Hello,

We equip jobbing foundries and technical colleges. More and more of them want to print sand moulds and cores straight from a file instead of keeping patterns. We would like you to design a robotic 3D printing work cell for this, which we would sell at about 20 a year. It should be a middle-priced product: good working equipment, nothing for show.

The moulds are up to 700 x 450 mm and 250 mm high, in layers of 0.3 to 0.5 mm, each in 20 s or less, refilling included. Our customers use dry silica sand with furan resin. The activator comes in 20 L canisters, 250 x 290 mm and 390 mm high, which must go in as they are. Finished moulds leave by overhead hoist, so nothing may hang over the build area between jobs. Loose sand should come away with a suction hose, not a shovel. After a weekend's rest the cell should start without anyone taking the print heads out.

Some customers will hang other tools on the robot. Please give it the bolt circle and dowel of ISO 9409-1-125-6-M10 and a payload of 110 kg.

The standing equipment, doors shut and floor cables included, must fit on 6 x 5.5 m. We build the fence round it; opening its gate has to stop the cell, and an electrician must be able to padlock the power off from outside. The supply is 400 V three-phase, 15 kW. Nothing may weigh over 2.5 t in one lift. Foundry halls are full of quartz dust, so expect it everywhere.

Regards,
Purchasing, foundry equipment

**Design reasoning**

**What has to move, and what can stand still**

The mould is 450 mm wide, 700 long and 250 high. Something has to spread sand, jet resin on it and rise by one layer, several hundred times. Between layers the same tool must fetch sand, and after the job it must go somewhere to be wiped and capped.

A portal over the table is the obvious printer, but its beams stay round the moulds that the hoist has to lift, and it offers no robot flange for other tools. A sinking build box would carry about 200 kg of sand (0.75 x 0.7 x 0.25 m at 1,500 kg/m³) on a platform with a sliding seal in quartz. I choose a fixed table and an arm that lifts the tool. Parked at one end, the arm leaves the space over the table free.

An arm on a fixed foot would have to blend several axes to draw a straight line. I put it on a floor track, so that only the track moves during a layer. Table, sand tower and service station stand in a row, all 1.4 to 1.55 m from the track's middle. The electrical cabinet, controller and binder tank stand behind the track, and the console beyond the table. Filling needs the carriage at -2,220 mm and parking at +160. With 60 mm kept at each end, that makes 2,500 between the buffers.

The tool must always hang level. A six-axis arm would do that with two more motors and reducers at the wrist. Two levelling rods, as long as the arms they run beside, do it without drives, so four axes are enough. The price is that the arm can't correct a tilt. The deck therefore stands on six jack screws, and the recoater's two ends adjust in height.

**Width, sand and binder**

A head of 1,024 nozzles at 400 dpi covers 65 mm. At a pitch of 63.5, seven heads cover 446 mm and fall short; eight cover 509. Their flanges are 118 wide, so they stand in two staggered rows. One head stepped sideways would need eight passes.

The recoater goes ahead of the heads. A rotor with twelve flutes carries about 196 mm² of sand section a turn, enough for 390 mm of travel at a 0.5 mm layer. At 100 mm/s it turns at 15 rpm, and its motor gives 60. A counter-turning roller, hard-chromed C45, levels the sand, and a polyurethane blade keeps it clean.

The table has no box. Sand spread 748 wide leaves 149 mm beside the mould. Its edge slumps to about 32°, half of it inward and half outward, so that supports only 2 x 149 x tan 32° = 186 mm of height. Taller jobs need a thin border wall printed with them; the heads have 30 mm to spare on each side for it. What runs off falls into troughs. Their outlet pipes are 31 high inside, so sand comes to rest 31 / tan 32° = 50 mm from the hole, short of the nearer mouth at 62. A suction hose fits there.

The trough holds about 5 litres over the rotor, some eighteen layers of 0.5 mm. The tower mixes activator into the sand and pours it at 0.26 kg/s, while the arm draws the trough along under the spout. The tower's door opening is 300 x 500, so the canister passes upright.

In the tool, the binder's only free surface is in a small dome, 337 mm above the nozzles. That head is about 3.6 kPa, so a regulator holds 4.6 kPa of vacuum and leaves 1 kPa to keep the nozzles from dripping.

**A track that doesn't show in the layers**

The bed is two 300 x 200 x 8 tubes on feet 1,340 apart. Even 17 kN in the middle of one span bends a tube only 0.04 mm (FL³/48EI, I = 95 x 10⁶ mm⁴). Over the 790 between the rails this grows to roughly 0.1 at the tool. It repeats on every layer, so it hardly changes their thickness. The rail seats are milled after welding, since welding pulls the bed out of true. Bellows cover rails and rack.

The drive gives 12 N m x 10 / 0.04 m = 3 kN before losses; I count on 2.4 rated and 7 peak. About 1.8 t moves. The end switches trip 45 mm before the buffers, and stopping from 500 mm/s in 39 asks 3.2 m/s², or 5.8 kN.

**The arm, axis by axis**

The lower arm is 945 long and the upper 1,025, which puts the flange up to 2.42 m out. From the first layer to 250 mm up, the shoulder goes from 28° to 14° and the crank from 61° to 46°, well inside their ranges.

Both arm motors sit at the shoulder, one on each cheek of the turret; the second moves the upper arm through a 400 mm crank and a rod, so its weight stays off the elbow. The payload alone asks 110 x 9.81 x 1.025 = 1.1 kN m of the crank. With the print tool as well, I estimate 3.0 kN m at the shoulder and 2.3 at the crank. Each has 26 N m x 170 = 4.4 before losses, counted as 3.6 rated and 9 peak.

The waist has 3.1 kN m rated. Payload, print tool and wrist, 250 kg at 2.4 m, make 1,440 kg m², so it accelerates at about 2 rad/s² before the arm's own inertia. The flange has 230 N m.

At the elbow's limits the rod meets the crank at 20°, so peak torque puts 9,000 / 0.4 / sin 20° = 66 kN into it. Its spherical roller bearings carry 85 static. Across the eye, the weakest section, about 1,300 mm² of A356 sees 50 MPa on average. The stress is higher at the edge of the bore; that peak and its fatigue must be worked out before the rod is released, and the eye made thicker if they are too much for it.

Base, turret, lower arm and crank are ductile iron, stiff and close to the waist. Upper arm, wrist, rods and elbow link are A356, because in iron they would weigh 2.6 times as much where it costs torque. All are sand-cast: 20 sets a year justify patterns but not dies. Frames are sawn tube, cases are laser-cut and bent sheet, and the motor hoods are printed in PA12. Reducers, rails, heads, frameless motors, pumps and drives are bought.

Six leads rise through the waist and twist between two clamps 600 apart. ±165° over 0.6 m is ±275° a metre, so the five cables and the hose must be sold for ±360°.

**Building and servicing it**

The bed is levelled first, then come rails, rack, carriage, base and turret. Lower arm and crank go between the cheeks, and their reducers enter from outside. Upper arm, wrist and links follow. The print tool is built on the bench and hangs from its adapter by four M8 screws; one plug and one self-sealing coupling free it. The mixer's shaft pulls out once the spout is off.

**Check against the brief**

- Mould size: met up to 186 mm high; 509 mm of nozzles, and travel to spare in length and height. The printed border wall for taller moulds is to be tested.
- Layers of 0.3 to 0.5 mm: to be tested, since the arm's own steadiness sets them.
- 20 s a layer: about 15 by calculation (1,000 mm at 100 mm/s, which takes in the border wall and the 242 from sand slot to rear heads, then 2.3 s for the return and 2.5 as the share of refilling). Without the wall the sand must run on past both ends, which makes it about 19. Jetting at that speed is to be tested, and the 19 s must be checked again with the power cap under Supply.
- Clear for the hoist: met with the arm parked, as the tool then hangs over 0.8 m past the end of the deck.
- Flange: bolt circle and dowel met, with six M10 and a 10 mm dowel on 125; the 56 mm pilot is my own.
- 110 kg: met for weight at rest. In fast moves I estimate 6.4 and 4.3 kN m at shoulder and crank, over rated but under peak, so motor heating is to be tested.
- Floor: met, 5.4 x 4.6 m. The arm can swing beyond that, so the controller's limits must match the fence. A control fault could still drive it through the fence into someone, and protection against that is missed. A safety-rated monitor of the track's and arm's positions must cut the drives in time; its sensors and the stopping distance have to be worked out, and the distance may cost some reach. This monitor isn't in the model below yet, and the cell can't be released without it and the gaskets under Dust.
- Lifts: met by estimate; track with carriage 1.8 t, arm 0.9. Together they would be too heavy, so they travel apart. The whole cell is about 4 t.
- Supply: 400 V met. 15 kW is to be tested, as the five axis motors add up to 17 if all run at full power. The other loads take up to 4.7, losses included: 2.2 for the two 24 V supplies, 1.1 for the sand loader, 0.8 for the mixer and 0.6 for PC, monitor and fans. The motion computer must therefore be set to cap the five drives' joint draw at 10, which makes 14.7 in all; fast moves may take longer.
- Canister: met; 250 wide and 390 high, it passes the 300 x 500 opening.
- Suction hose: met, but the trough floors are flat, so the sand that rests between the outlets must be sucked out from above.
- Weekend rest: a sprung pan seals the nozzles and a pump purges them; to be tested.
- Gate and padlock: met, by a safety relay with two contactors in series and a main switch on the cabinet's outside. The gate's own switch and cable must come with the fence, which must leave the main switch within reach from outside.
- Dust: missed at the console, whose doors have no gaskets yet. They must get gaskets like the cabinet's, with a ledge under the roof and full-length strips between the doors for them to press on; how the ledge meets the sides has to be worked out. The posts between the doors must then end lower, to pass under the ledge, and the console must stand 30 mm further out, or the strip on its rear door strikes the table's rim. The rest is to be tested: the arm's bearings are sealed and the tool is closed, but the controller breathes through filter mats, which need regular changing.
- Price: not costed.

One more risk: the nozzles pass 3 mm above the sand. If power fails, I estimate that the tool sinks 1.6 mm before the brakes hold. That must be measured before the first print.

design.py (build123d, millimetres) builds the pieces and their assembly, and ends with product, the parts list, where each made piece names the folder of its shop programs. Its other words: bodies: what moves as one, the first standing still; joins: how the copies of a body hold; joints: a tree, each at 0 in the pose drawn; stops: copies that meet at the end of a range; loops: pins that close a linkage; couples: gears, screws, belts and cables; springs: their two ends; cables: drawn only; order: each copy with the way it comes from, and how far; show: about six seconds of the product at work; stands: false if it is held, hung or bolted down; mounted: what a wall, door or bench holds; slings: cloth or cord fast to two bodies; yearly: how many are made in a year; spec: the ratings, loads, sizes and flows of such a product; drives: what moves each axis; tools: tool points with their payload; unit: two parts of one bought reducer or screw. Part 1 of 7:

FILE: design.py
"""Robotic sand printing cell: a four-axis linkage arm on a floor track draws a recoater and eight jetting heads over a table."""

import functools
import math
from bisect import bisect
from collections import namedtuple
from contextlib import contextmanager
from itertools import accumulate

from build123d import *


# The origin is on the floor under the waist axis. The upper arm points along +x, the track runs along y.
# A link is drawn lying: x along it, z toward the near side.


# ---- Track
BED_START, BED_END, BED_Z, BED_HALF = -3220, 1020, 160, 495
BEAM_W, BEAM_H, BEAM_WALL, BED_CAP = 200, 300, 8, 8
RAIL_X = BED_HALF - BEAM_W / 2
RAIL_START, RAIL_PITCH, RAIL_HOLES, RAIL_W, RAIL_H = -3000, 105, 36, 45, 38  # size 45 profile rail
RAIL_LENGTH = RAIL_PITCH * RAIL_HOLES
SEAT_W, SEAT_T, SEAT_SHOULDER, SEAT_LENGTH = 100, 26, 4, RAIL_LENGTH / 2
BLOCK_W, BLOCK_L, BLOCK_H, RISER_SEAT = 120, 140, 60, 1
BLOCK_YS, BLOCK_HOLES = (-588, 448), ((-50, 0, 50), (-40, 40))
RAIL_Z = BED_Z + BEAM_H + SEAT_T
TIE_YS, TIE_W, TIE_H, TIE_Z = (-3010, -2160, -1290, -680, -90, 900), 100, 60, 176
TIE_TOP = TIE_Z + TIE_H
FOOT_X, FOOT_YS, SOLE, FOOT_PAD = 455, (-3110, -1770, -430, 910), (190, 390, 25), (130, 260, 20)
FOOT_POST, FOOT_RIB_T, FOOT_RIB_Y = (60, 140, 6), 12, 52
CARRIAGE_HALF, CARRIAGE_START, CARRIAGE_END, CARRIAGE_TOP, CARRIAGE_T = 530, -700, 560, 655, 40
RECESS_HALF, RECESS_END, TRAY_T, SKIRT_Z = 300, -388, 20, 370
TRAY_SLOT = (-275, -575, 30, 100)  # x, y, width, length
ADAPTER_D, ADAPTER_BORE = 910, 400
ADAPTER_Z, ADAPTER_STOCK = CARRIAGE_TOP - 1, 2  # the disc is faced on both sides, and lies on a faced seat
DRIVE_X, DRIVE_Y, DRIVE_FACE, DRIVE_TOP, DRIVE_SIDE, WELL = 45, -520, 345, 628, 175, 220
PINION_D, RACK, RACK_START, RACK_LENGTH, STRINGER_T = 80, 39, -2920, 2800, 25  # module 4
# From buffer to buffer. The switches trip 45 before them, and the drive stops from full speed in 39; past them the buffers give 30, and the bellows are shut at 38.
STROKE, OVERTRAVEL, SOFT_LIMIT = (-2280, 220), 45, 60  # the controller keeps 60 from the buffers
BELLOWS_START, BELLOWS_END, BELLOWS_HALF, BELLOWS_Z, BELLOWS_TOP, BELLOWS_FOLD, END_T = -3310, 1110, 540, 360, 580, 32, 6
HOOD_LENGTH = 335
CHAIN_X, CHAIN_W, CHAIN_H, CHAIN_R, CHAIN_TURN, CHAIN_END = -200, 110, 50, 125, 230, -190


# ---- Arm: axes
BASE_Z = 695
SHOULDER_OUT, SHOULDER_UP = 260, 742.5
LOWER_ARM, UPPER_ARM, CRANK = 945, 1025, 400
FLANGE_OUT, FLANGE_DOWN = 220, 251.5
REAR_PIN, FRONT_PIN = (-285, 150), (243, 185)  # the levelling rods, from the shoulder or elbow and from the elbow or wrist
SHOULDER_Z = BASE_Z + SHOULDER_UP
ELBOW_Z = SHOULDER_Z + LOWER_ARM
WRIST_X = SHOULDER_OUT + UPPER_ARM
STOCK, DRAFT = 4, 1.5  # on the machined faces and the walls of the castings

# ---- Arm: faces, measured from the middle plane toward the near side
OUTPUT_FACE, CHEEK_IN, CHEEK_OUT, MOTOR_FACE = 125, 165, 215, 300
CRANK_FACE, LEVER_FACE, LUG_FACE, HORN_FACE = 58, 6, 219, 150
HEAD_HALF, FORK_IN, FORK_OUT = 100, 105, 150
NOSE_HALF, WRIST_IN, WRIST_OUT = 68, 76, 120
LINK_IN, LINK_PARTING, LINK_OUT = 160, 210, 262
EYE_R, EYE_W, EYE_GAP, EYE_LIP = 50, 46, 3, 6
LINK_FRONT_FACE = HORN_FACE + EYE_W + 2 * EYE_GAP

# ---- Arm: base and turret, measured up from the base's underside
BASE_R, BASE_RIM, BASE_SEAT, FOOT_T, FOOT_TIP = 388, 258, 150, 42, 532
FOOT_BOLT = (400, 53)  # out along the diagonal, and to each side of it
BASE_RIBS, RIB_PITCH = 24, 15
NECK_X, NECK_Z, NECK_CABLE = -392, 138, 70
STOP_PIN_X, STOP_PIN_D, STOP_PIN_H, STOP_POCKET_Z, STOP_SLEEVE = 338, 50, 312, 84, (62, 46)
DRUM_R, TURRET_FOOT, TURRET_FLOOR, DECK_TOP, DECK_HALF = 270, 268, 310, 435, 261
WAIST_MOTOR_R, WAIST_MOTOR_ANGLE, CABLE_BORE = 126, 120, 80
CHEEK = [(48, 380, 8), (25, 770, 120), (-62, 862, 30), (-30, 938, 30), (110, 925, 150), (205, 974, 80), (338, 974, 80), (430, 942, 60), (512, 890, 35), (492, 620, 200), (415, 395, 8)]
COVER_R, COVER_H, COVER_BOLT_R = 200, MOTOR_FACE - CHEEK_OUT, 187
BOX_DEPTH, BOX_HALF, BOX_H, BOX_WALL, BOX_WINDOW = 255, 312, 148, 7, (440, 92)

# ---- Arm: six leads twist freely on the waist axis, between a clamp under the carriage and one high in the turret
MOTOR_CABLES = {"waist": 13, "shoulder": 13, "crank": 13, "flange": 10, "track": 13}
WAIST_LEADS = {"harness": 11, **{axis: MOTOR_CABLES[axis] for axis in ("flange", "shoulder", "waist", "crank")}, "hose": 6}  # in their order round the axis
TWIST_LENGTH, BUNDLE_R, BUNDLE_BEND = 600, 16, 60
CLAMP_W, CLAMP_DEPTH, CLAMP_H, CLAMP_BORE, CLAMP_BOLT_Y, GROMMET_D = 80, 39, 20, 50, 31, 52
BRACKET_T, BRACKET_BEND, BRACKET_SHORT = 5, 10, 45  # the short leg, from the corner to its holes

# ---- Arm: sections of the links (along, across from and to, toward the near side from and to, fullness, parting)
LOWER_PARTING, UPPER_PARTING = -35, -20
LOWER_ROWS = [(0, -98, 98, -112, 50, 5, -35), (130, -104, 96, -116, 50, 5, -35), (300, -108, 88, -130, 52, 5, -35), (560, -108, 74, -126, 66, 5, -35), (760, -99, 70, -103, 88, 5, -35), (870, -84, 68, -96, 94, 5, -35), (945, -68, 68, -94, 94, 5, -35)]
UPPER_ROWS = [(-400, -42, 42, -38, 2, 3, -20), (-300, -38, 62, -44, 2, 3, -20), (-200, -30, 120, -88, 52, 3.5, -20), (-90, -30, 172, -136, 128, 4.5, -20), (20, -25, 188, -144, 144, 5, -20), (140, -5, 182, -134, 134, 5, -20), (280, 5, 166, -108, 108, 5, -20), (560, -8, 122, -82, 82, 5, -20), (850, -42, 74, -68, 68, 5, -20), (1025, -54, 54, -62, 62, 5, -20)]
LOWER_WALL, UPPER_WALL, CHEEK_WALL = 10, 12, 26
# The upper arm's lever is a closed box, whose floor runs into both cheeks and ends behind the lower arm's head
LEVER_ROOM_ROWS = [(-270, -4, 80, -58, 12, 3, -20), (-200, 12, 120, -88, 52, 3, -20), (-90, 54, 172, -130, 120, 4, -20), (20, 66, 188, -144, 144, 3.5, -20)]
LEVER_FLOOR_END, FORK_ROOF, FORK_FILLET = (-72, 57), 96, 15
HUB_R, WAIST_OF_HUB, HEAD_R, NOSE_R = 132, 104, 76, 62
UPPER_SLOTS = [(655, 48, 125), (905, 8, 125)]  # middle along and across, length
HATCH_X, HATCH, BUFFER_X, BUFFER_Y, ARM_BUFFER = 545, (200, 64), LOWER_ARM / 2, 83.8, (56, 20)
SHOULDER_RANGE, ELBOW_RANGE = (-40, 85), (-70, 70)
SHOULDER_STOP, SHOULDER_STOP_FACES = (160, -96), (94.2, -104)  # on the lower arm: along and toward the near side; its back and its front there
ZERO_PIN = 8  # a loose pin through a pair of holes sets each axis to zero
ROD_BOW, DRAIN = 68, 40
WRIST_FOOT, WRIST_SEAT, WRIST_R = -197.5, -137.5, 122

# ---- Arm: bearings (bore, outside, width)
ROD_BEARING, DRIVE_BEARING, ELBOW_BEARING = (35, 72, 27), (35, 72, 28), (60, 95, 23)
PIN_DEPTH, ELBOW_STEP, WRIST_STEP, SHIM = 20, 72, 45, 1
DRIVE_BUSH_D, DRIVE_BOSS, DRIVE_WASHER_T = 50, 44, 6

# ---- Arm: servo motors and cycloidal reducers
Motor = namedtuple("Motor", "side pilot holes tie stator rotor front rear stub nose shield housing back cover")
LARGE = Motor(side=165, pilot=130, holes=67, tie=10, stator=140, rotor=84, front=(35, 72, 17), rear=(25, 52, 15), stub=28, nose=50, shield=24, housing=150, back=22, cover=99)
SMALL = Motor(side=110, pilot=80, holes=44, tie=6, stator=94, rotor=56, front=(20, 47, 14), rear=(15, 35, 11), stub=16, nose=28, shield=20, housing=90, back=18, cover=82)
Reducer = namedtuple("Reducer", "carrier case flange flange_z height bore cranks pinion gear_t bolt_r")
WAIST_UNIT = Reducer(carrier=192, case=214, flange=248, flange_z=(52, 82), height=116, bore=60, cranks=108, pinion=15, gear_t=14, bolt_r=231)
ARM_UNIT = Reducer(carrier=118, case=142, flange=162, flange_z=(65, 94), height=100, bore=20, cranks=66, pinion=15, gear_t=14, bolt_r=152)
WRIST_UNIT = Reducer(carrier=58, case=71, flange=92, flange_z=(20, 38), height=54, bore=10, cranks=33, pinion=9, gear_t=8, bolt_r=82)
WAIST_RATIO, ARM_RATIO, WRIST_RATIO = 150, 170, 57
WAIST_RIM = 58  # the waist carrier's rim stands so far above its gears' floor
FLANGE_T, FLANGE_PCD, FLANGE_PILOT = 16, 125, 56  # bolt circle and dowel of ISO 9409-1-125-6-M10


# ---- Tool, measured from the middle of the flange's face
TOOL_HALF, TOOL_FRONT, TOOL_BACK, TOOL_T = 355, -85, 175, 12
TOOL_KNEE, TOOL_CHIN, HEAD_PLATE_Z, HEAD_PLATE_Y = (175, -300), (130, -362), -443, -20
TOOL_BROW, TOOL_THROAT = (TOOL_FRONT, -292), (HEAD_PLATE_Y, -335)
LID_OPENING = (175, 25, 85)  # x, y, side
MOUNT_X, MOUNT_YS, MOUNT_EDGE = 116, (-72, 146), 13  # three of the tool's four screws stand outside the wrist, and 45 degrees of the flange bring out the fourth
RIM_H = 50
HEADS, HEAD_PITCH, HEAD_ROWS, HEAD_NOSE = 8, 63.5, (22, 88), (84, 26)  # 1,024 nozzles at 400 dpi each, of which neighbours overlap by 24
RECOATER_HALF, RECOATER_TOP, SAND_Z = 385, -234, -460
ROTOR_AT, ROTOR_D, FLUTES, FLUTE_D, FLUTE_DEPTH = (-165, -392), 44, 12, 8, 3
ROLLER_D, JOURNAL, SMALL_BEARING = 50, 15, (15, 32, 9)
ROLLER_AT = (-85, SAND_Z + ROLLER_D / 2)
V_RING_SEAT, V_RING_BACK = (30, 6), 38  # diameter and fitted width of a V-30A, which is 7.5 wide when free; its shoulder
END_FELT_T, END_FELT_HOLE, BARREL_GAP, FLUTE_LAND = 8, 40, 7, 4  # the barrels end so far from the side plates
BARREL_HALF = RECOATER_HALF - BARREL_GAP
FLUTE_HALF = BARREL_HALF - FLUTE_LAND - FLUTE_D / 2
BLADE_BAR, BLADE_Z, BLADE_T, BLADE_BITE = (25, 20), -392, 3, 0.5  # the spreader's wiper, behind the trough wall
TROUGH_GAP, TROUGH_SHELF, SLOT, TROUGH_WALL = 2, 10, 2.5, (-140, -128)  # the sand comes to rest on the shelf before the slot
TROUGH_KNEE, TROUGH_RIM = -330, (-206, -244)
HANGER_Y, HANGER_W, HANGER_Z, HANGER_GROOVE, LUG_T, ADJUSTER_Y = -69, 30, (-340, -170), 5, 8, -98
TOOL_VENT = (122, -130, 56)  # y, z, diameter
TIE_RODS, TIE_ROD_D, SCRAPER_AT = [(-222, -258), (-240, -305), (-254, -356)], 22, (-264, -424)
ROTOR_MOTOR_TILT = -60
TANK_AT, TANK_SIDE = (62, -190), 60  # the binder's header tank

# ---- Table
TABLE_AT, PLATEN, PLATEN_TOP, PLATEN_T = (1420, -845), (1190, 1640), 660, 15
EDGE_BREAK = 0.3  # round the top of deck and build plate, where hands dig the moulds out
RIM_Z, RIM_X, RIM_Y, TROUGH_FLOOR, TROUGH_RUN = 630, 785, 1000, 310, 800
LEG_X, LEG_Y, BEARER_X, BEARER_H = 675, 580, 400, 250
HOPPER = [(585, 630), (585, 500), (310, 225), (245, 120)]  # half of the end hopper's outline
HOPPER_LEAN, HOPPER_WINDOW = 6.5, (350, 104, 195)

# ---- Service station
STATION_AT, STATION = (1443, 760), (1588, 550, 590)
DRIP_TRAY, DRIP_TRAY_Y, CAP_PAN, CAP_AT = (1580, 480, 25), 42, (840, 350, 18), (57, 100)
CAP_POST, CAP_STROKE, CAP_RISE = 70, 10, 82
CAP_SEAL, CAP_SEAL_Y = (576, 124, 10, 8), 188  # length, width, wall, height: it rings all eight nozzle plates
WIPER_AT, WIPER_HALF, WIPER_TROUGH = (0, -138, 672), 440, (112, 76)

# ---- Sand tower
TOWER_AT, TOWER_HALF, TOWER_H, TOWER_R, OVERHANG_Y, OVERHANG_Z = (1540, -3021), 335, 1985, 160, 460, 775
LOADER_Y, LOADER_D, DRUM_D = 240, 435, 380
POST_X, POST_YS, POST = 305, (-150, 312), 40
MIXER, MIXER_WALL, MIXER_START, MIXER_END = 114.3, 3, 110, 547  # it ends in front of the tower, where the recoater can run along under it
MIXER_FLANGE, MIXER_COLLAR, MIXER_SHAFT = (140, 196, 20), (150, 128, 10), 25
SPOUT_WALL_T, SPOUT, SPOUT_T, SPOUT_DROP, MIXER_CAP_T = 8, (110, 30), 3, 154, 20
ORIFICE, INLET, INLET_H = 25, 34, 20  # the orifice meters 0.26 kg of sand a second, a fifth of what the spout passes
VALVE_TOP, CONE_Z, CONE_H = 1068, 1074, 190
NECK_D, VALVE_SOCKET, LID_SEAL = 64, 68, (375, 5)  # the hopper is the loader's vacuum vessel, sealed at its neck and its lid
TOWER_OPENING, TOWER_SILL, DOOR_LAP, TOWER_DOOR_SWING = (300, 500), 25, 15, 120  # for changing the activator's canister

# ---- Cabinets
Case = namedtuple("Case", "depth width height plinth header vent slots swing")
CABINET_AT, CABINET = (-1643, -1801), Case(417, 1284, 1820, 130, 0, (280, 400), (205, 56, 330), 144)
CONSOLE_AT, CONSOLE = (3040, -2393), Case(534, 1184, 1270, 80, 55, (260, 285), (200, 40, 310), 146)
SKIN, DOOR_T = 2, 20
HINGE_R, HINGE_L, RETURN = 6.5, 100, 30
DESK = [(-40, 0), (-40, 65), (-225, 230), (-258, 230), (-258, 0)]  # the button desk from the side
DESK_START, DESK_END, MONITOR_AT, KEYBOARD_AT = 88, 580, (-180, -210), (109, -302)
CONTROLLER_AT, CONTROLLER, CONTROLLER_STEP = (-1470, -358), (600, 725, 912), (98, 425, 490)
FLUID_TANK_AT, FLUID_TANK, FLUID_TANK_Z, TAPS, TAP_PITCH = (-1530, -3050), (300, 460, 300), 50, 5, 92


# ---- Materials and finishes
STEEL, SHEET, STAINLESS, SHAFT_STEEL = "mild steel S235", "steel DC01", "stainless steel 304", "alloy steel 42CrMo4"
IRON, CAST_ALU, ALU = "ductile iron", "aluminium A356", "aluminium 6061-T6"
ARM_WHITE, WHITE, DOOR_WHITE = "#dfe0d9 paint", "#e6e6e6 paint", "#e9eae2 paint"
GREY, LIGHT_GREY, DARK_GREY, SLATE, BLACK = "#8b8b95 paint", "#b4b4bc paint", "#646464 paint", "#45454b paint", "#232326 paint"

# ---- Features
EAST, NORTH, UP = Vector(1, 0, 0), Vector(0, 1, 0), Vector(0, 0, 1)
WEST, SOUTH, DOWN = -EAST, -NORTH, -UP
HERE, FLIP = Location(), Rot(180, 0, 0)
ADD, CUT = Mode.ADD, Mode.SUBTRACT
PITCH = {3: 0.5, 4: 0.7, 5: 0.8, 6: 1, 8: 1.25, 10: 1.5, 12: 1.75, 16: 2, 20: 2.5}
CLEARANCE = {3: 3.4, 4: 4.5, 5: 5.5, 6: 6.6, 8: 9, 10: 11, 12: 13.5, 16: 17.5, 20: 22}
COARSE_CLEARANCE = {6: 7, 10: 12}  # ISO 273 coarse, for holes that are left as extruded
CAP_HEAD = {3: 5.5, 4: 7, 5: 8.5, 6: 10, 8: 13, 10: 16, 12: 18, 16: 24, 20: 30}
TAP_DRILL = {3: 2.5, 4: 3.3, 5: 4.2, 6: 5, 8: 6.8, 10: 8.5, 12: 10.2, 16: 14, 20: 17.5}
CLINCH = {4: (5.4, 7.9, 2), 5: (6.4, 8.7, 2), 6: (8.7, 11, 4)}  # self-clinching nuts: shank, body, height
POINT = math.tan(math.radians(31))  # length of a 118 degree drill point, by its radius

Feature = namedtuple("Feature", "kind seat d depth more")
FEATURES = []  # the feature table of the piece that is being built
Bolts = namedtuple("Bolts", "size length grip seats head sunk", defaults=("ISO4762", 0))


def seat(at, way=UP, across=None):
    """A place whose z axis points out of the work."""
    return Location(Plane(origin=at, z_dir=way, x_dir=across))


def on_circle(radius, angles, place=HERE):
    """Places at the given angles, or so many evenly spaced."""
    angles = [k * 360 / angles for k in range(angles)] if isinstance(angles, int) else angles
    return [place * Rot(0, 0, a) * Pos(radius, 0) for a in angles]


def on_grid(xs, ys, place=HERE):
    return [place * Pos(x, y) for x in xs for y in ys]


def both(value):
    return (-value, value)


def outline(corners):
    """A face from corners (x, y) or (x, y, radius)."""
    arcs = []
    for k, corner in enumerate(corners):
        here = Vector(*corner[:2])
        if len(corner) < 3 or not corner[2]:
            arcs.append((here, None, here))
            continue
        back, on = ((Vector(*corners[i % len(corners)][:2]) - here).normalized() for i in (k - 1, k + 1))
        half = math.acos(back.dot(on)) / 2
        run, bulge = corner[2] / math.tan(half), corner[2] / math.sin(half) - corner[2]
        arcs.append((here + back * run, here + (back + on).normalized() * bulge, here + on * run))
    edges = []
    for k, ((start, middle, end), following) in enumerate(zip(arcs, arcs[1:] + arcs[:1])):
        assert (following[0] - end).dot(Vector(*corners[(k + 1) % len(corners)][:2]) - Vector(*corners[k][:2])) > -1e-6, f"the radii at {corners[k]} overlap"
        if middle is not None:
            edges.append(Edge.make_three_point_arc(start, middle, end))
        if (following[0] - end).length > 1e-6:
            edges.append(Edge.make_line(end, following[0]))
    face = Face(Wire(edges))
    return face if face.normal_at().Z > 0 else -face


def oblong(x0, x1, y0, y1, r=0):
    return outline([(x0, y0, r), (x1, y0, r), (x1, y1, r), (x0, y1, r)])


def centred(w, h, r=0, x=0, y=0):
    return oblong(x - w / 2, x + w / 2, y - h / 2, y + h / 2, r)


def circle(r, x=0, y=0):
    return Face(Wire.make_circle(r, Plane((x, y, 0))))


def hexagon(flats):
    return Face(Wire.make_polygon([p.position for p in on_circle(flats / math.sqrt(3), 6)]))


def prism(face, start, end, plane=Plane.XY, mode=ADD):
    """Extrudes a face of the plane from start to end along the plane's normal."""
    plane = Plane(plane) if isinstance(plane, Location) else plane
    extrude(plane.offset(start) * face, amount=end - start, dir=plane.z_dir, mode=mode)


def block(x0, x1, y0, y1, z0, z1, mode=ADD, r=0):
    prism(oblong(x0, x1, y0, y1, r), z0, z1, mode=mode)


def spun(profile):
    """The solid of a profile (r, z) about the z axis."""
    return Solid.revolve(Plane.XZ * outline(profile), 360, Axis.Z)


def revolved(profile, places=(HERE,), mode=ADD):
    solid = spun(profile)
    add([solid.moved(place) for place in places], mode=mode)


def rod(d, start, end, places=(HERE,), mode=ADD, bore=0):
    revolved([(bore / 2, start), (d / 2, start), (d / 2, end), (bore / 2, end)], places, mode)


def turned(profile):
    """The lathe's profile (r, z) of a piece."""
    FEATURES.append(Feature("turn", HERE, 0, 0, profile))
    revolved(profile)


def stepped(steps, bore=0, lead=0.5):
    """A profile from steps (diameter, from, to) round a through bore, with a chamfer on every outside corner."""
    profile = [(bore / 2, steps[0][1])]
    for k, (d, start, end) in enumerate(steps):
        rises, falls = k == 0 or steps[k - 1][0] < d - 2 * lead, k == len(steps) - 1 or steps[k + 1][0] < d - 2 * lead
        profile += [(d / 2 - lead, start), (d / 2, start + lead)] if rises else [(d / 2, start)]
        profile += [(d / 2, end - lead), (d / 2 - lead, end)] if falls else [(d / 2, end)]
    return profile + [(bore / 2, steps[-1][2])]


ACROSS = {"X": Plane.YZ, "Y": Plane.ZX, "Z": Plane.XY}


def stock(axis, length, w, h=0, wall=0, r=0, start=0):
    """A length of bar or tube along an axis: round of diameter w, or w along the next axis by h."""
    r = r or 2 * wall * bool(h)
    FEATURES.append(Feature("saw", HERE, start, length, (axis, w, h, wall, r)))
    prism(centred(w, h, r) if h else circle(w / 2), start, start + length, ACROSS[axis])
    if wall:
        prism(centred(w - 2 * wall, h - 2 * wall, r - wall) if h else circle(w / 2 - wall), start, start + length, ACROSS[axis], CUT)


def folded(path, t, start, end, plane=Plane.XY, r=None):
    """Sheet along a path of the plane, its thickness to the left; a corner may carry its own inside radius."""
    points = [Vector(*p[:2]) for p in path]
    ways = [(b - a).normalized() for a, b in zip(points, points[1:])]
    near, far = [], []
    for k, point in enumerate(points):
        before, after = ways[max(k - 1, 0)], ways[min(k, len(ways) - 1)]
        left = (UP.cross(before) + UP.cross(after)).normalized()
        shifted = point + left * (t / left.dot(UP.cross(after)))
        inside, turn = path[k][2] if len(path[k]) > 2 else r or t, before.cross(after).Z
        near.append((point.X, point.Y, (inside + t * (turn > 0)) * (abs(turn) > 1e-6)))
        far.append((shifted.X, shifted.Y, (inside + t * (turn < 0)) * (abs(turn) > 1e-6)))
    prism(outline(near + far[::-1]), start, end, plane)


def pan(w, l, h, t, place=HERE):
    """A floor w by l, its outside on the place's plane, with four flanges up to h."""
    for span, run, plane in ((w, l, Plane.XZ), (l, w, Plane.YZ)):
        folded([(-span / 2, h), (-span / 2, 0), (span / 2, 0), (span / 2, h)], t, *both(run / 2 - 2 * t), place * plane.location)


def hole(seats, d, depth, kind="drill"):
    """A drilled or reamed through hole."""
    FEATURES.extend(Feature(kind, s, d, depth, None) for s in seats)
    rod(d, -depth, 0, seats, CUT)


def blind(seats, d, depth):
    """A reamed blind hole; the reamer stops short of the drill's point."""
    FEATURES.extend(Feature("blind", s, d, depth, None) for s in seats)
    r = d / 2 - 0.1
    revolved([(0, 0), (d / 2, 0), (d / 2, 0.5 - depth), (r, 0.5 - depth), (r, -depth), (0, -depth - POINT * r)], seats, CUT)


def bore(seats, d, depth, rise=0, lead=0, fit=False, cored=0):
    """A flat-bottomed bore or spot face, open by rise above its seat; cored is the hole that is there before."""
    FEATURES.extend(Feature("bore", s, d, depth, dict(rise=rise, lead=lead, fit=fit, cored=cored)) for s in seats)
    mouth = [(d / 2, -lead), (d / 2 + lead, 0)] if lead else [(d / 2, rise)]
    revolved([(0, -depth), (d / 2, -depth), *mouth, (0, 0 if lead else rise)], seats, CUT)


def slot(place, w, run, depth, lead=0):
    """A milled slot w wide, its round ends run apart along the place's x."""
    FEATURES.append(Feature("slot", place, w, depth, (run, lead)))
    wall = [(w / 2, -depth), *[(w / 2, -lead)] * bool(lead), (w / 2 + lead, 0)]
    prism(outline([*wall, *((-y, z) for y, z in wall[::-1])]), *both(run / 2), place * Plane.YZ.location, CUT)
    revolved([(0, -depth), *wall, (0, 0)], on_grid(both(run / 2), [0], place), CUT)


def faced(seats, d, rise=STOCK + 2, cored=0):
    bore(seats, d, 0, rise, cored=cored)


def relieved(place, inner, outer, depth):
    """A ring cut round a spigot, or a groove."""
    FEATURES.append(Feature("ring", place, outer, depth, inner))
    rod(outer, -depth, 0, [place], CUT, inner)


def flat(place, w, l, rise=STOCK + 2, r=10):
    """A milled flat w by l."""
    FEATURES.append(Feature("flat", place, w, rise, (l, r)))
    prism(centred(w, l, r), 0, rise, place, CUT)


def thread(seats, size, depth, pitch=None):
    """A tapped hole, drilled two pitches deeper."""
    core = size - pitch if pitch else TAP_DRILL[size]
    pitch = pitch or PITCH[size]
    FEATURES.extend(Feature("tap", s, size, depth, (pitch, core, depth + 2 * pitch)) for s in seats)
    floor = -depth - 2 * pitch
    revolved([(0, 0), (size / 2, 0), (size / 2, -depth), (core / 2, -depth), (core / 2, floor), (0, floor - POINT * core / 2)], seats, CUT)


def moved(bolts, *frames):
    return bolts._replace(seats=[frame * s for frame in frames for s in bolts.seats])


def stud(size, length, pitch=None):
    """The threaded stud of a bought part, down from its origin."""
    rod(size, -length, 0)
    FEATURES.append(Feature("stud", HERE, size, length, (pitch or PITCH[size],)))


def seats_in(bolts, frame):
    return [frame.inverse() * s for s in bolts.seats]


def passes(bolts, frame=HERE):
    """Clearance holes for the bolts, and their counterbores."""
    seats = seats_in(bolts, frame)
    if bolts.sunk:
        bore([s * Pos(0, 0, bolts.sunk) for s in seats], CAP_HEAD[bolts.size] + 2 + bolts.size // 10, bolts.sunk)
    hole(seats, CLEARANCE[bolts.size], bolts.grip)


def takes(bolts, frame=HERE, through=False):
    """Tapped holes for the bolts; through, where the wall is too thin for a blind one."""
    thread([s * Pos(0, 0, -bolts.grip) for s in seats_in(bolts, frame)], bolts.size, bolts.length - bolts.grip + (7 if through else 2.5) * PITCH[bolts.size])


def clinched(bolts, t, frame=HERE):
    """Holes in a sheet t thick for the bolts' self-clinching nuts."""
    hole([s * Pos(0, 0, -bolts.grip) for s in seats_in(bolts, frame)], CLINCH[bolts.size][0], t, "ream")


def drafted(face, parting, low, high, edge=0, plane=Plane.XY, draft=DRAFT):
    """A face drawn out to both sides of the parting, with draft and a rounded edge."""
    halves = []
    for end in (low, high):
        if end != parting:
            way = 1 if end > parting else -1
            lean = face.outer_wire().offset_2d(-abs(end - parting) * math.tan(math.radians(draft)), Kind.INTERSECTION)
            half = Solid.make_loft([Pos(0, 0, parting) * face.outer_wire(), Pos(0, 0, end) * lean], ruled=True) if len(face.edges()) > 1 else None
            if half is None:
                c, r = face.center(), face.edge().radius
                half = Pos(c.X, c.Y) * spun([(0, parting), (r, parting), (lean.edges()[0].radius, end), (0, end)])
            halves.append(half.fillet(edge, half.faces().sort_by(Axis.Z)[-(way > 0)].edges()) if edge else half)
    return plane * (halves[0].fuse(halves[1]) if len(halves) > 1 else halves[0])


def boss(r, parting, low, high, x=0, y=0, edge=4, draft=DRAFT):
    """A round boss with draft to both sides of the parting."""
    lean = math.tan(math.radians(draft))
    ends = [(r - lean * abs(end - parting), end, edge * (end != parting)) for end in (low, high)]
    return Pos(x, y) * spun([(0, low), ends[0], *([(r, parting)] if low < parting < high else []), ends[1], (0, high)])


# ---- Lofted bodies
def cross_section(x, y0, y1, z0, z1, n, mid, slope, side):
    """The outline across X at x: y0 to y1 wide at height mid, z0 to z1 high. n: 2 an ellipse, 3 full, 6 nearly square; (above, below) if they differ. Both halves lean in from mid by slope, the draft."""
    y, half, edges = (y0 + y1) / 2, (y1 - y0) / 2, []
    for high, power in zip((z1 - mid, z0 - mid), n if isinstance(n, tuple) else (n, n)):
        if abs(high) < 1e-6:
            edges.append(Edge.make_line((x, y1, mid), (x, y0, mid)))
            continue
        lean = min(slope * abs(high), 0.6 * half)
        turns = [k * math.pi / 400 for k in range(401)]
        rise = [abs(math.sin(t)) ** (2 / power) if 0 < k < 400 else 0 for k, t in enumerate(turns)]
        fine = [Vector(x, y + (half - lean * r) * math.copysign(abs(math.cos(t)) ** (2 / power), math.cos(t)), mid + high * r) for t, r in zip(turns, rise)]
        run = [0, *accumulate((b - a).length for a, b in zip(fine, fine[1:]))]
        spots = [(bisect(run, s := run[-1] * k / 12) - 1, s) for k in range(1, 12)]
        points = [fine[0], *(fine[i] + (fine[i + 1] - fine[i]) * ((s - run[i]) / (run[i + 1] - run[i])) for i, s in spots), fine[-1]]
        ways = [Vector(0, -lean, way * high).normalized() * (run[-1] / 12) for way in (1, -1)]
        edges.append(Edge.make_spline(points, ways, parameters=list(range(13)), scale=False))
    return Wire([edges[side < 0], Edge.make_line((x, y0, mid), (x, y1, mid))] if side else edges)


def rounded(s, depth, how):
    """Rows that close the end s over depth: a "dome", a barrel about "y" or "z" (which narrows at its tip, for draft), or "flat" with an edge of that radius."""
    x, y0, y1, z0, z1, n, mid = s
    y, out = (y0 + y1) / 2, []
    for f in (0.12, 0.2, 0.3, 0.4, 0.5, 0.6, 0.7, 0.8, 0.87, 0.93, 0.97, 0.99, 1):
        fy, fz = {"dome": (f, f), "y": (1, f), "z": (f, 1 - (1 - f) ** 4 * 1.3), "flat": (1, 1)}[how]
        edge = abs(depth) * (1 - f) * (how == "flat")
        out.append((x + depth * (1 - math.sqrt(1 - f * f)), y + (y0 - y) * fy + edge, y + (y1 - y) * fy - edge, mid + (z0 - mid) * fz + edge, mid + (z1 - mid) * fz - edge, n, mid))
    return out


def even(rows):
    """Rows at even steps, on curves that pass through the given ones and never overshoot them: a loft through uneven sections bulges."""
    flat = [(*r[:5], *(r[5] if isinstance(r[5], tuple) else (r[5], r[5])), r[6]) for r in rows]
    steps = [math.hypot(b[0] - a[0], max(abs(v - u) for u, v in zip(a[1:5], b[1:5]))) for a, b in zip(flat, flat[1:])]
    rates = [[(v - u) / h for u, v in zip(a, b)] for a, b, h in zip(flat, flat[1:], steps)]
    slopes = [rates[0], *([2 * p * q / (p + q) if p * q > 0 else 0 for p, q in zip(a, b)] for a, b in zip(rates, rates[1:])), rates[-1]]
    out, count = [], min(max(round(sum(steps) / 15), 20), 40)
    for i in range(count):
        s, k = i * sum(steps) / (count - 1), 0
        while k < len(steps) - 1 and s > steps[k]:
            s, k = s - steps[k], k + 1
        t, h = s / steps[k], steps[k]
        r = [(1 + 2 * t) * (1 - t) ** 2 * a + t * (1 - t) ** 2 * h * p + t * t * (3 - 2 * t) * b + t * t * (t - 1) * h * q for a, b, p, q in zip(flat[k], flat[k + 1], slopes[k], slopes[k + 1])]
        out.append((*r[:5], (r[5], r[6]), r[7]))
    return out


def laid(rows, wall, start, end, past):
    rows = [(*r[:5], r[5] if len(r) > 5 else 2.5, r[6] if len(r) > 6 else (r[3] + r[4]) / 2) for r in rows]
    if wall:
        slope = lambda k, i: (rows[min(k + 1, len(rows) - 1)][i] - rows[max(k - 1, 0)][i]) / (rows[min(k + 1, len(rows) - 1)][0] - rows[max(k - 1, 0)][0])
        rows = [(r[0], *(r[i] + wall * math.hypot(1, slope(k, i)) * (1 if i % 2 else -1) for i in range(1, 5)), *r[5:]) for k, r in enumerate(rows)]
    for way, how in ((1, start), (-1, end)):
        first, rest = (rows[0], rows[1:]) if way > 0 else (rows[-1], rows[-2::-1])
        first = (first[0] + way * (wall if how else -past * bool(wall)), *first[1:])
        rows = ((rounded(first, way * max(how[0] - wall, 1), how[1]) if how else [first]) + rest)[::way]
    return even(rows)


def body(rows, wall=0.0, start=None, end=None, side=0, past=1.0, draft=1.5, at=Plane.XY):
    """A smooth solid along X through rows (x, y0, y1, z0, z1, n, mid); n and mid may be left off; mid = z0 (a flat bottom) is for solid bodies with square or dome ends only.
    start, end: (depth, "dome", "y", "z" or "flat") closes that end inside the first or last x, round or with an edge radius, and the next row lies further in than depth; None cuts it square and leaves it open.
    With wall: the room inside, which runs past an open end. side: 1 or -1 gives only what lies above or below mid; a room then reaches 1 past it, so that a half shell is the one less the other. at: where X, Y and Z lie."""
    rows = [(*r[:6], r[6] - side * bool(wall)) for r in laid(rows, wall, start, end, past)]
    near = [(rows[max(k - 1, 0)], rows[min(k + 1, len(rows) - 1)]) for k in range(len(rows))]
    steep = [min(math.hypot(1, max(abs(b[1] - a[1]), abs(b[2] - a[2])) / (b[0] - a[0])), 4) for a, b in near]
    return Solid.make_loft([at * cross_section(*r, math.tan(math.radians(draft)) * s, side) for r, s in zip(rows, steep)])


# ---- Parts list and order of assembly
PIECES, COPIES, BODIES, JOINS, ORDER = {}, {}, {"ground": []}, [], [[]]


def listed(entry, names):
    def register(make):
        @functools.wraps(make)
        def build(*sizes):
            FEATURES.clear()
            part = make(*sizes)
            for name in (name for name, given in names.items() if given == sizes and {"bought", "threads"} & set(PIECES[name])):
                ends = [(f, f.seat.position, (f.seat * Pos(0, 0, -f.depth)).position) for f in FEATURES if f.kind in ("tap", "stud")]
                if ends:
                    PIECES[name]["threads"] = [{"male": f.kind == "stud", "d": f.d, "pitch": f.more[0], "from": tuple(a), "to": tuple(b)} for f, a, b in ends]
            return part

        for name, sizes in names.items():
            PIECES[name] = {key: value[name] if isinstance(value, dict) else value for key, value in entry.items()}
            COPIES[name] = dict(make=build, sizes=sizes, places=[])
            if "bought" not in entry:
                PIECES[name]["folder"] = name.lower().replace(" ", "_")
        return build

    return register


def made(name, material, finish, **more):
    """Lists a made piece, or several as {name: sizes}."""
    return listed(dict(material=material, finish=finish, **more), name if isinstance(name, dict) else {name: ()})


def bought(name, sold_as, grams, finish, **more):
    return listed(dict(bought=sold_as, grams=grams, finish=finish, **more), name if isinstance(name, dict) else {name: ()})


def copies(name, body, places):
    first = len(COPIES[name]["places"]) + 1
    places = places if isinstance(places, list) else [places]
    COPIES[name]["places"] += places
    names = [f"{name}-{first + k}" for k in range(len(places))]
    BODIES.setdefault(body, []).extend(names)
    return names


def step(names, way=None, travel=0, **more):
    ORDER[-1].append({"put": names, **({"from": tuple(round(v, 6) for v in way), "travel": travel} if way else {}), **more})


def fit(name, body, places, way=None, travel=0, **more):
    """Puts copies on a body, from that way; gives their names, or the name of a single one."""
    names = copies(name, body, places)
    step(names, way, travel, **more)
    return names if isinstance(places, list) else names[0]


def join(kind, these, those):
    """Joins copies in pairs, or each of several to one."""
    these, those = ([v] if isinstance(v, str) else v for v in (these, those))
    count = max(len(these), len(those))
    JOINS.extend([these[k % len(these)], those[k % len(those)], kind] for k in range(count))


@contextmanager
def aside(name, way=None, travel=0, **more):
    """Builds a group on the bench, then puts it in."""
    ORDER.append([])
    yield
    steps = ORDER.pop()
    ORDER[-1].append({"group": name, "steps": steps})
    step(["@" + name], way, travel, **more)


def axis_of(place):
    return Plane(place).z_dir


def screw_name(bolts):
    return f"{ {'ISO4762': 'Cap screw', 'ISO7380': 'Button screw', 'ISO4017': 'Hex bolt'}[bolts.head]} M{bolts.size}x{bolts.length}"


def screw(bolts, body, *frames, travel=0, brought=None):
    """Drives the bolts home, those that point one way in one step; brought is the way into a closed corner."""
    name = screw_name(bolts)
    if name not in PIECES:
        PIECES[name] = {"bought": f"{bolts.head} M{bolts.size}x{bolts.length}"}
        COPIES[name] = dict(make=make_screw, sizes=(bolts.head, bolts.size, bolts.length), places=[])
    ways, names = {}, []
    for place in (frame * s for frame in frames or [HERE] for s in bolts.seats):
        ways.setdefault(tuple(round(v, 4) + 0.0 for v in axis_of(place)), []).append(place)
    for places in ways.values():
        way, run = axis_of(places[0]), travel or bolts.length + bolts.sunk + 5
        names += fit(name, body, places, path=[tuple(way * run), brought]) if brought else fit(name, body, places, way, run)
    return names


def make_screw(head, size, length):
    r, tip = size / 2, min(0.6, 0.12 * size)
    shank = [(0, -length), (r - tip, -length), (r, tip - length), (r, 0)]
    with BuildPart() as part:
        if head == "ISO4017":
            revolved([*shank, (0, 0)])
            prism(hexagon(1.5 * size), 0, 0.625 * size)
        else:
            big, high = (CAP_HEAD[size] / 2, size) if head == "ISO4762" else ({4: 3.8, 5: 4.75, 6: 5.25, 8: 7}[size], 0.55 * size)
            crown = [(big, 0.9 * high), (big - 0.1 * high, high)] if head == "ISO4762" else [(big, 0.15 * high), (0.75 * big, 0.68 * high), (0.42 * big, high)]
            revolved([*shank, (big, 0), *crown, (0, high)])
            prism(hexagon(size * (0.8 if head == "ISO4762" else 0.6)), 0.45 * high, high, mode=CUT)
    return part.part


def standard(names):
    """Lists standard parts as {name: (designation, *sizes)}."""

    def register(make):
        for name, (designation, *sizes) in names.items():
            PIECES[name] = {"bought": designation}
            COPIES[name] = dict(make=make, sizes=tuple(sizes), places=[])
        return make

    return register


@standard({f"Clinch nut M{size}": (f"CLINCH M{size}", size) for size in CLINCH})
def make_clinch_nut(size):
    shank, body, high = CLINCH[size]
    with BuildPart() as nut:
        revolved([(size / 2, -0.9), (shank / 2, -0.9), (shank / 2, 0), (body / 2, 0), (body / 2, high), (size / 2, high)])
    return nut.part


@standard({"Clinch stud M6": ("STUD M6x16",)})
def make_clinch_stud():
    with BuildPart() as pin:
        revolved([(0, 0), (3, 0), (3, 15.4), (2.4, 16), (0, 16)])
    return pin.part


@standard({"Nut M6": ("ISO4032 M6",)})
def make_nut():
    with BuildPart() as nut:
        prism(hexagon(10), 0, 5.2)
        rod(6, 0, 5.2, mode=CUT)
    return nut.part


@standard({"Washer M12": ("ISO7089 M12", 13, 24, 2.5), "Washer M8": ("ISO7089 M8", 8.4, 16, 1.6), "Washer M6": ("ISO7089 M6", 6.4, 12, 1.6)})
def make_washer(inside, outside, t):
    with BuildPart() as washer:
        rod(outside, 0, t, bore=inside)
    return washer.part


DOWELS = {"Base dowel": (16, 80), "Tool dowel": (10, 35), "Large dowel": (8, 20), "Small dowel": (3, 12)}


@standard({name: (f"ISO2338 {d}x{length}", d, length) for name, (d, length) in DOWELS.items()})
def make_dowel(d, length):
    with BuildPart() as pin:
        revolved(stepped([(d, 0, length)], lead=d / 10))
    return pin.part


@standard({"Set screw M10": ("ISO4026 M10x25",)})
def make_set_screw():
    with BuildPart() as grub:
        revolved([(0, 0), (5, 0), (5, -23.5), (3.5, -25), (0, -25)])
        prism(hexagon(5), -6, 0, mode=CUT)
    return grub.part


LIP_SEALS = {"Tube seal": (75, 120, 12), "Mixer seal": (25, 40, 7)}


@bought(LIP_SEALS, {name: "lip seal {} x {} x {} FKM".format(*sizes) for name, sizes in LIP_SEALS.items()}, {"Tube seal": 110, "Mixer seal": 9}, "#6a3a2c rubber", material="rubber FKM")
def make_lip_seal(shaft, outside, width):
    """Its lip, which faces +z, is drawn 0.3 into the shaft."""
    inner, outer = shaft / 2, outside / 2
    with BuildPart() as seal:
        revolved([(inner + 1, 0), (outer, 0), (outer, width), (outer - 2, width), (outer - 2, 2.5), (inner + 3, 2.5), (inner + 2, width), (inner + 0.5, width), (inner - 0.3, width - 1.5)])
    return seal.part


def bearing(name, sold_as, sizes, grams):
    """Lists the two rings of a rolling bearing."""
    inner, outer, width = sizes
    race, track = (inner + share * (outer - inner) for share in (0.32, 0.7))

    @bought({f"{name} inner ring": (inner, 0), f"{name} outer ring": (outer, 0.03)}, sold_as, grams / 2, "steel")
    def make_bearing_ring(d, play):
        """The row of balls or rollers is a rib on the inner ring."""
        r0, r1, z0, z1, lead = race / 2 + play, track / 2 + play, 0.22 * width - play, 0.78 * width + play, 0.3 if d == inner else -0.3
        with BuildPart() as ring:
            revolved([(d / 2 + lead, 0), (r0, 0), (r0, z0), (r1, z0), (r1, z1), (r0, z1), (r0, width), (d / 2 + lead, width), (d / 2, width - 0.3), (d / 2, 0.3)])
        return ring.part


def fit_bearing(name, place, inner_body, outer_body, way, travel):
    rings = copies(f"{name} inner ring", inner_body, place) + copies(f"{name} outer ring", outer_body, place)
    step(rings, way, travel)
    return rings


def placed(name):
    piece = COPIES[name]["make"](*COPIES[name]["sizes"])
    return [place * piece for place in COPIES[name]["places"]]


# ==== Track
CARRIAGE_Z = CARRIAGE_TOP - CARRIAGE_T
TRAY_Z = CARRIAGE_Z - TRAY_T
RACK_X, RACK_Z = DRIVE_X + PINION_D / 2 + 0.5, TIE_TOP + STRINGER_T
FEET = on_grid(both(FOOT_X), FOOT_YS)
RAILS = on_grid(both(RAIL_X), [RAIL_START], Pos(0, 0, RAIL_Z))
BLOCKS = on_grid(both(RAIL_X), BLOCK_YS, Pos(0, 0, RAIL_Z))
DRIVE_AT = Pos(DRIVE_X, DRIVE_Y, DRIVE_FACE)
WELL_BUSHING = seat((-WELL / 2, 0, 150), WEST)
STOP_TIES = TIE_YS[0], TIE_YS[4]
STOP_POSTS = [Pos(-15, y, TIE_TOP) * Rot(0, 0, turn) for y, turn in zip(STOP_TIES, (0, 180))]
BUFFER_ON_POST = seat((0, 50, 160), NORTH)
# Each overtravel switch looks up at the drive flange, 3 away
SWITCH_ARMS = [Pos(-36, y, DRIVE_FACE - 20 - 3 - 14) * Rot(0, 0, turn) * Pos(0, 50) for y, turn in zip(STOP_TIES, (0, 180))]
SWITCH_ON_ARM = Pos(0, 50 + OVERTRAVEL) * FLIP
# An end plate's origin is on its face toward the bellows, and its y axis points away from them.
CARRIAGE_ENDS = [Pos(0, CARRIAGE_START - END_T), Pos(0, CARRIAGE_END + END_T) * Rot(0, 0, 180)]
BED_ENDS = [Pos(0, BELLOWS_START + END_T) * Rot(0, 0, 180), Pos(0, BELLOWS_END - END_T)]
ARM_AXES = ("waist", "shoulder", "crank", "flange")
BED_FACE = seat((0, BED_END + BED_CAP, 260), NORTH, EAST)
BED_MOTOR_PLUGS = {axis: BED_FACE * Pos(-260 + 44 * k, 0) for k, axis in enumerate((*ARM_AXES, "track"))}
BED_PLUG, BED_UNION, BED_EARTH = on_grid((-25, 30, 70), [0], BED_FACE)
ARM_CABLE_SLOT = (-485, -60, 50, 160)  # in the carriage, under the connector box: x, y, width, length
CHAIN_HOME, CHAIN_LOW = TIE_YS[2], TIE_TOP + 2
CHAIN_TOP = CHAIN_LOW + 2 * CHAIN_R + CHAIN_H  # it passes under the bellows' frames

FOOT_BOLTS = Bolts(20, 40, FOOT_PAD[2], on_grid([0], both(102), Pos(0, 0, SOLE[2] + FOOT_PAD[2])), "ISO4017")
RAIL_BOLTS = Bolts(12, 35, 21, on_grid([0], [RAIL_PITCH * (k + 0.5) for k in range(RAIL_HOLES)], Pos(0, 0, 21)), sunk=17)
RACK_BOLTS = Bolts(8, 45, 30, on_grid([RACK_X + 20], range(RACK_START + 100, RACK_START + RACK_LENGTH, 250), Pos(0, 0, RACK_Z + 30)), sunk=9)
BLOCK_BOLTS = Bolts(12, 110, CARRIAGE_TOP - 13 - RAIL_Z - BLOCK_H, on_grid(*BLOCK_HOLES, Pos(0, 0, CARRIAGE_TOP - 13 - RAIL_Z)), sunk=13)

TRAY_BOLTS = Bolts(12, 35, TRAY_T + 2.5, [Pos(x, y, TRAY_Z - 2.5) * FLIP for x, y in ((-317, -660), (317, -660), (-317, -480), (317, -480), (-130, -364), (220, -364))])
DRIVE_BOLTS = Bolts(10, 35, 20, on_circle(82, 4, DRIVE_AT * Pos(0, 0, -20) * FLIP * Rot(0, 0, 135)))
PINION_BOLT = Bolts(12, 35, 6, [Pos(DRIVE_X, DRIVE_Y, RACK_Z + 17) * FLIP], sunk=14)
ADAPTER_BOLTS = Bolts(20, 70, BASE_Z - ADAPTER_Z - 21, on_circle(280, 8, Pos(0, 0, BASE_Z - 21) * Rot(0, 0, 22.5)), sunk=21)
# Two dowels stand in the carriage, pass through the disc and enter opposite feet of the base.
# In disc and base the first has a round hole, and the second a slot that points at the first
BASE_DOWELS, BASE_DOWEL_DEPTH = on_circle(FOOT_BOLT[0], (45, 225)), 22
BASE_DOWEL_SLOT = (DOWELS["Base dowel"][0] + 0.04, 4)  # width, run
SKIRT_BOLTS = Bolts(6, 12, 3, [seat((3, y, CARRIAGE_TOP - 20), EAST) for y in (-560, -190, 190, 560)], "ISO7380")
SKIRTS = [Pos(0, (CARRIAGE_START + CARRIAGE_END) / 2) * Rot(0, 0, a) * Pos(CARRIAGE_HALF, 0) for a in (0, 180)]
END_BOLTS = Bolts(8, 20, END_T, [seat((x, 0, CARRIAGE_Z + 18), SOUTH) for x in (-490, -365, 365, 490)])
TRAY_WASHERS = [s * Pos(0, 0, -2.5) for s in TRAY_BOLTS.seats]
CHAIN_BOLTS = [Bolts(5, 12, 6, on_grid(both(30), [0], Pos(CHAIN_X, CHAIN_HOME, TIE_TOP + 6)), "ISO7380"), Bolts(6, 90, CARRIAGE_Z - CHAIN_TOP + 6, on_grid(both(30), [0], Pos(CHAIN_X, CHAIN_END, CHAIN_TOP - 6) * FLIP))]


@made("Bed beam", STEEL, GREY)
def make_bed_beam():
    with BuildPart() as beam:
        stock("Y", BED_END - BED_START, BEAM_H, BEAM_W, BEAM_WALL)
        hole([seat((0, 600, -BEAM_H / 2), DOWN)], 12, BEAM_WALL)  # vent
    return beam.part


@made("Bed tie", STEEL, GREY)
def make_bed_tie():
    """All are drilled alike, and one holds the chain's fixed end."""
    with BuildPart() as tie:
        stock("X", 2 * RAIL_X - BEAM_W, TIE_W, TIE_H, 5, start=BEAM_W / 2 - RAIL_X)
        hole([seat((0, 0, -TIE_H / 2), DOWN)], 8, 5)  # vent
        takes(CHAIN_BOLTS[0], Pos(0, CHAIN_HOME, TIE_Z + TIE_H / 2))
    return tie.part


@made({"Near bed cap": (False,), "Far bed cap": (True,)}, STEEL, GREY)
def make_bed_cap(with_plugs):
    with BuildPart() as cap:
        prism(oblong(-BED_HALF, BED_HALF, BED_Z, BED_Z + BEAM_H, 8), -BED_CAP, 0, Plane.XZ)
        if with_plugs:
            own = Pos(0, -BED_END)
            thread([own * s for s in BED_MOTOR_PLUGS.values()], 25, 14, 1.5)
            thread([own * BED_PLUG], 32, 14, 1.5)
            thread([own * BED_UNION], 12, 14, 1)
    return cap.part


@made("End strut", STEEL, GREY)
def make_end_strut():
    with BuildPart() as strut:
        stock("Y", BED_START - BED_CAP - BELLOWS_START - END_T, 60, 100, 4)
    return strut.part


@made("Bed end plate", STEEL, "#a0a0ac paint")
def make_bed_end_plate():
    with BuildPart() as plate:
        prism(oblong(-BELLOWS_HALF, BELLOWS_HALF, BELLOWS_Z - 6, BELLOWS_TOP + 2, 4), -END_T, 0, Plane.XZ)
    return plate.part


@made("Rail seat", STEEL, "steel")
def make_rail_seat():
    """Two lie end to end on each beam. All four are milled and tapped on the welded bed, and each rail is pushed against the shoulder."""
    channel = RAIL_W + 5
    with BuildPart() as bar:
        stock("Y", SEAT_LENGTH, SEAT_T + SEAT_SHOULDER, SEAT_W)
        floor = Pos(0, 0, (SEAT_T - SEAT_SHOULDER) / 2)
        flat(floor * Pos((channel - RAIL_W) / 2, SEAT_LENGTH / 2), channel, SEAT_LENGTH + 44, SEAT_SHOULDER + 0.5)
        takes(RAIL_BOLTS._replace(seats=RAIL_BOLTS.seats[: RAIL_HOLES // 2]), floor.inverse())
    return bar.part


@made("Rack stringer", STEEL, GREY)
def make_rack_stringer():
    """It is tapped on the welded bed; the rack is lined up from the rail in its holes' play."""
    with BuildPart() as bar:
        stock("Y", STOP_TIES[1] - STOP_TIES[0] + 60, STRINGER_T, 80)
        takes(RACK_BOLTS, Pos(RACK_X + 20, TIE_YS[0] - 30, TIE_TOP + STRINGER_T / 2))
    return bar.part


@made("Stop post", STEEL, GREY)
def make_stop_post():
    with BuildPart() as post:
        stock("Z", 214, 100, 100, 10)
        thread([BUFFER_ON_POST], 10, 20)
    return post.part


@made("Switch arm", STEEL, GREY)
def make_switch_arm():
    with BuildPart() as arm:
        prism(outline([(-12, 0), (12, 0), (12, 64 + OVERTRAVEL, 8), (-12, 64 + OVERTRAVEL, 8)]), 0, 12)
        thread([SWITCH_ON_ARM], 12, 16, 1)
    return arm.part


@made("Foot post", STEEL, SLATE)
def make_foot_post():
    with BuildPart() as post:
        stock("Z", BED_Z - SOLE[2] - FOOT_PAD[2], *FOOT_POST)
    return post.part


@made("Foot rib", STEEL, SLATE)
def make_foot_rib():
    low, root, toe = SOLE[2] + FOOT_PAD[2], FOOT_POST[0] / 2, FOOT_PAD[0] / 2 - 3
    with BuildPart() as rib:
        prism(outline([(root, low), (toe, low), (toe, low + 12), (root + 8, BED_Z), (root, BED_Z)]), *both(FOOT_RIB_T / 2), Plane.XZ)
    return rib.part


@made("Foot pad", STEEL, SLATE)
def make_foot_pad():
    with BuildPart() as pad:
        prism(centred(*FOOT_PAD[:2], 10), SOLE[2], SOLE[2] + FOOT_PAD[2])
        passes(FOOT_BOLTS)
        hole([Pos(0, 0, SOLE[2] + FOOT_PAD[2])], 22, FOOT_PAD[2])  # drains the post
    return pad.part


@made("Sole plate", STEEL, BLACK)
def make_sole_plate():
    with BuildPart() as sole:
        prism(centred(*SOLE[:2], 12), 0, SOLE[2])
        takes(FOOT_BOLTS)
        hole(on_grid([0], both(162), Pos(0, 0, SOLE[2])), 22, SOLE[2])  # for M20 floor anchors; the plate is levelled on shims and grouted
    return sole.part


def rail_section(play=0):
    half = [(RAIL_W / 2, 0), (RAIL_W / 2, 12), (17, 17), (17, 23), (RAIL_W / 2, 28), (RAIL_W / 2, 34), (19, RAIL_H)]
    face = outline([*half, *((-x, z) for x, z in half[::-1])])
    return Face(face.outer_wire().offset_2d(play, Kind.INTERSECTION)) if play else face


@bought("Rail", "profile rail guide size 45, rail of 3780", 39000, "steel")
def make_rail():
    with BuildPart() as rail:
        prism(rail_section(), -RAIL_LENGTH, 0, Plane.XZ)
        passes(RAIL_BOLTS)
    return rail.part


@bought("Guide block", "flanged ball block size 45 with wipers", 2800, "steel")
def make_guide_block():
    with BuildPart() as guide:
        prism(outline([(-43, 9), (43, 9), (43, 38), (BLOCK_W / 2, 42), (BLOCK_W / 2, BLOCK_H), (-BLOCK_W / 2, BLOCK_H), (-BLOCK_W / 2, 42), (-43, 38)]), *both(BLOCK_L / 2), Plane.XZ)
        prism(rail_section(0.05), *both(BLOCK_L), Plane.XZ, CUT)
        takes(BLOCK_BOLTS)
    return guide.part


# Rack and pinion are bought as a matched pair, and the drive tray sets their mesh. Their teeth are left off, with the pinion at its pitch circle and the rack 0.5 behind its pitch line
RACK_SET = "rack and pinion set module 4, 20 teeth, hardened and ground, rack of 2800"


@bought("Rack", RACK_SET, 29000, "steel")
def make_rack():
    with BuildPart() as rack:
        block(RACK_X, RACK_X + RACK - 4, RACK_START, RACK_START + RACK_LENGTH, RACK_Z, RACK_Z + RACK)
        passes(RACK_BOLTS)
    return rack.part


def d_shape(d, flat_at):
    """A round with one flat, toward +x."""
    y = math.sqrt(d * d / 4 - flat_at**2)
    return Face(Wire([Edge.make_three_point_arc((flat_at, y), (-d / 2, 0), (flat_at, -y)), Edge.make_line((flat_at, -y), (flat_at, y))]))


@bought("Track pinion", RACK_SET, 1300, "steel")
def make_track_pinion():
    low = RACK_Z + 3 - DRIVE_FACE
    with BuildPart() as pinion:
        revolved(stepped([(PINION_D, low, low + 40), (62, low + 40, -24)], lead=1))
        prism(d_shape(40, 17), low + 20, -24, mode=CUT)
        passes(PINION_BOLT, DRIVE_AT)
    return pinion.part


TRACK_DRIVE = "AC servo gearmotor 2.5 kW 400 V, 12 N m at 2000 rpm, with brake, absolute encoder and 10:1 planetary gearbox"


@bought("Track motor", TRACK_DRIVE, 27000, "#b4b4bc paint")
def make_track_motor():
    top = DRIVE_TOP - DRIVE_FACE
    with BuildPart() as motor:
        prism(centred(142, 142, 12), 0, 24)
        revolved([(0, -16), (55, -16), (55, 0), (66, 0), (66, 96), (0, 96)])
        prism(centred(DRIVE_SIDE, DRIVE_SIDE, 24), 96, top)
        rod(116, top - 6, top, mode=CUT, bore=92)
        rod(44, top - 14, top, mode=CUT)
        rod(15, top - 10, top, on_grid(both(62), both(62)), CUT)
        revolved([(0, -16), (20.05, -16), (20.05, 10), (34.05, 10), (34.05, 60), (0, 60)], mode=CUT)
        takes(DRIVE_BOLTS, DRIVE_AT)
    return motor.part


@bought("Track motor shaft", TRACK_DRIVE, 2600, "steel")
def make_track_motor_shaft():
    with BuildPart() as shaft:
        revolved([(0, -24), (20, -24), (20, 10.05), (34, 10.05), (34, 59.95), (0, 59.95)])
        prism(d_shape(40, 17), RACK_Z + 23 - DRIVE_FACE, -24)
        takes(PINION_BOLT, DRIVE_AT)
    return shaft.part


def carriage_blank():
    half = [(RECESS_HALF, RECESS_END, 20), (RECESS_HALF, CARRIAGE_START), (CARRIAGE_HALF, CARRIAGE_START), (CARRIAGE_HALF, CARRIAGE_END)]
    with BuildPart() as blank:
        prism(outline([*half, *((-c[0], *c[1:]) for c in half[::-1])]), CARRIAGE_Z, CARRIAGE_TOP)
        rod(300, CARRIAGE_Z, CARRIAGE_TOP, mode=CUT)
        prism(centred(*ARM_CABLE_SLOT[2:], 24, *ARM_CABLE_SLOT[:2]), CARRIAGE_Z, CARRIAGE_TOP, mode=CUT)
    return blank.part


@made("Carriage plate", STEEL, "#9c9ca8 paint")
def make_carriage_plate():
    blank = carriage_blank()
    with BuildPart() as plate:
        add(blank)
        for place in BLOCKS:
            flat(place * Pos(0, 0, CARRIAGE_Z + RISER_SEAT - RAIL_Z) * FLIP, BLOCK_W + 10, BLOCK_W + 10, RISER_SEAT + 0.5)
        passes(moved(BLOCK_BOLTS._replace(grip=CARRIAGE_T - BLOCK_BOLTS.sunk), *BLOCKS))
        faced([Pos(0, 0, ADAPTER_Z)], ADAPTER_D + 4, CARRIAGE_TOP - ADAPTER_Z + 0.5, cored=296)
        takes(ADAPTER_BOLTS, through=True)
        bore([place * Pos(0, 0, ADAPTER_Z) for place in BASE_DOWELS], DOWELS["Base dowel"][0], BASE_DOWEL_DEPTH, lead=0.5, fit=True)
        for bolts in (TRAY_BOLTS, moved(SKIRT_BOLTS, *SKIRTS), moved(END_BOLTS, *CARRIAGE_ENDS), CHAIN_BOLTS[1], BRACKET_BOLTS["carriage"]):
            takes(bolts)
    return plate.part


@made("Riser", STEEL, "blackened steel")
def make_riser():
    top = CARRIAGE_Z + RISER_SEAT - RAIL_Z
    with BuildPart() as riser:
        stock("Z", top - BLOCK_H + 2, BLOCK_W, BLOCK_W, start=BLOCK_H - 1)
        for face in (Pos(0, 0, top), Pos(0, 0, BLOCK_H) * FLIP):
            flat(face, BLOCK_W + 24, BLOCK_W + 24, 2)
        hole(on_grid(*BLOCK_HOLES, Pos(0, 0, top)), CLEARANCE[12], top - BLOCK_H)
    return riser.part


@made("Drive tray", STEEL, "#2c2c30 paint")
def make_drive_tray():
    with BuildPart() as tray:
        block(-333, 333, CARRIAGE_START, RECESS_END + 48, TRAY_Z, CARRIAGE_Z, r=6)
        prism(centred(DRIVE_SIDE + 14, DRIVE_SIDE + 14, 22, DRIVE_X, DRIVE_Y), TRAY_Z, CARRIAGE_Z, mode=CUT)
        prism(centred(*TRAY_SLOT[2:], 14, *TRAY_SLOT[:2]), TRAY_Z, CARRIAGE_Z, mode=CUT)
        hole(TRAY_WASHERS, 16, TRAY_T)  # 2 of play each way, to set the pinion in the rack
    return tray.part


@made("Drive well", STEEL, BLACK)
def make_drive_well():
    with BuildPart() as well:
        stock("Z", TRAY_Z - DRIVE_FACE, WELL, WELL, 8)
        hole([WELL_BUSHING], 50, 8)  # for the motor's cables
    return well.part
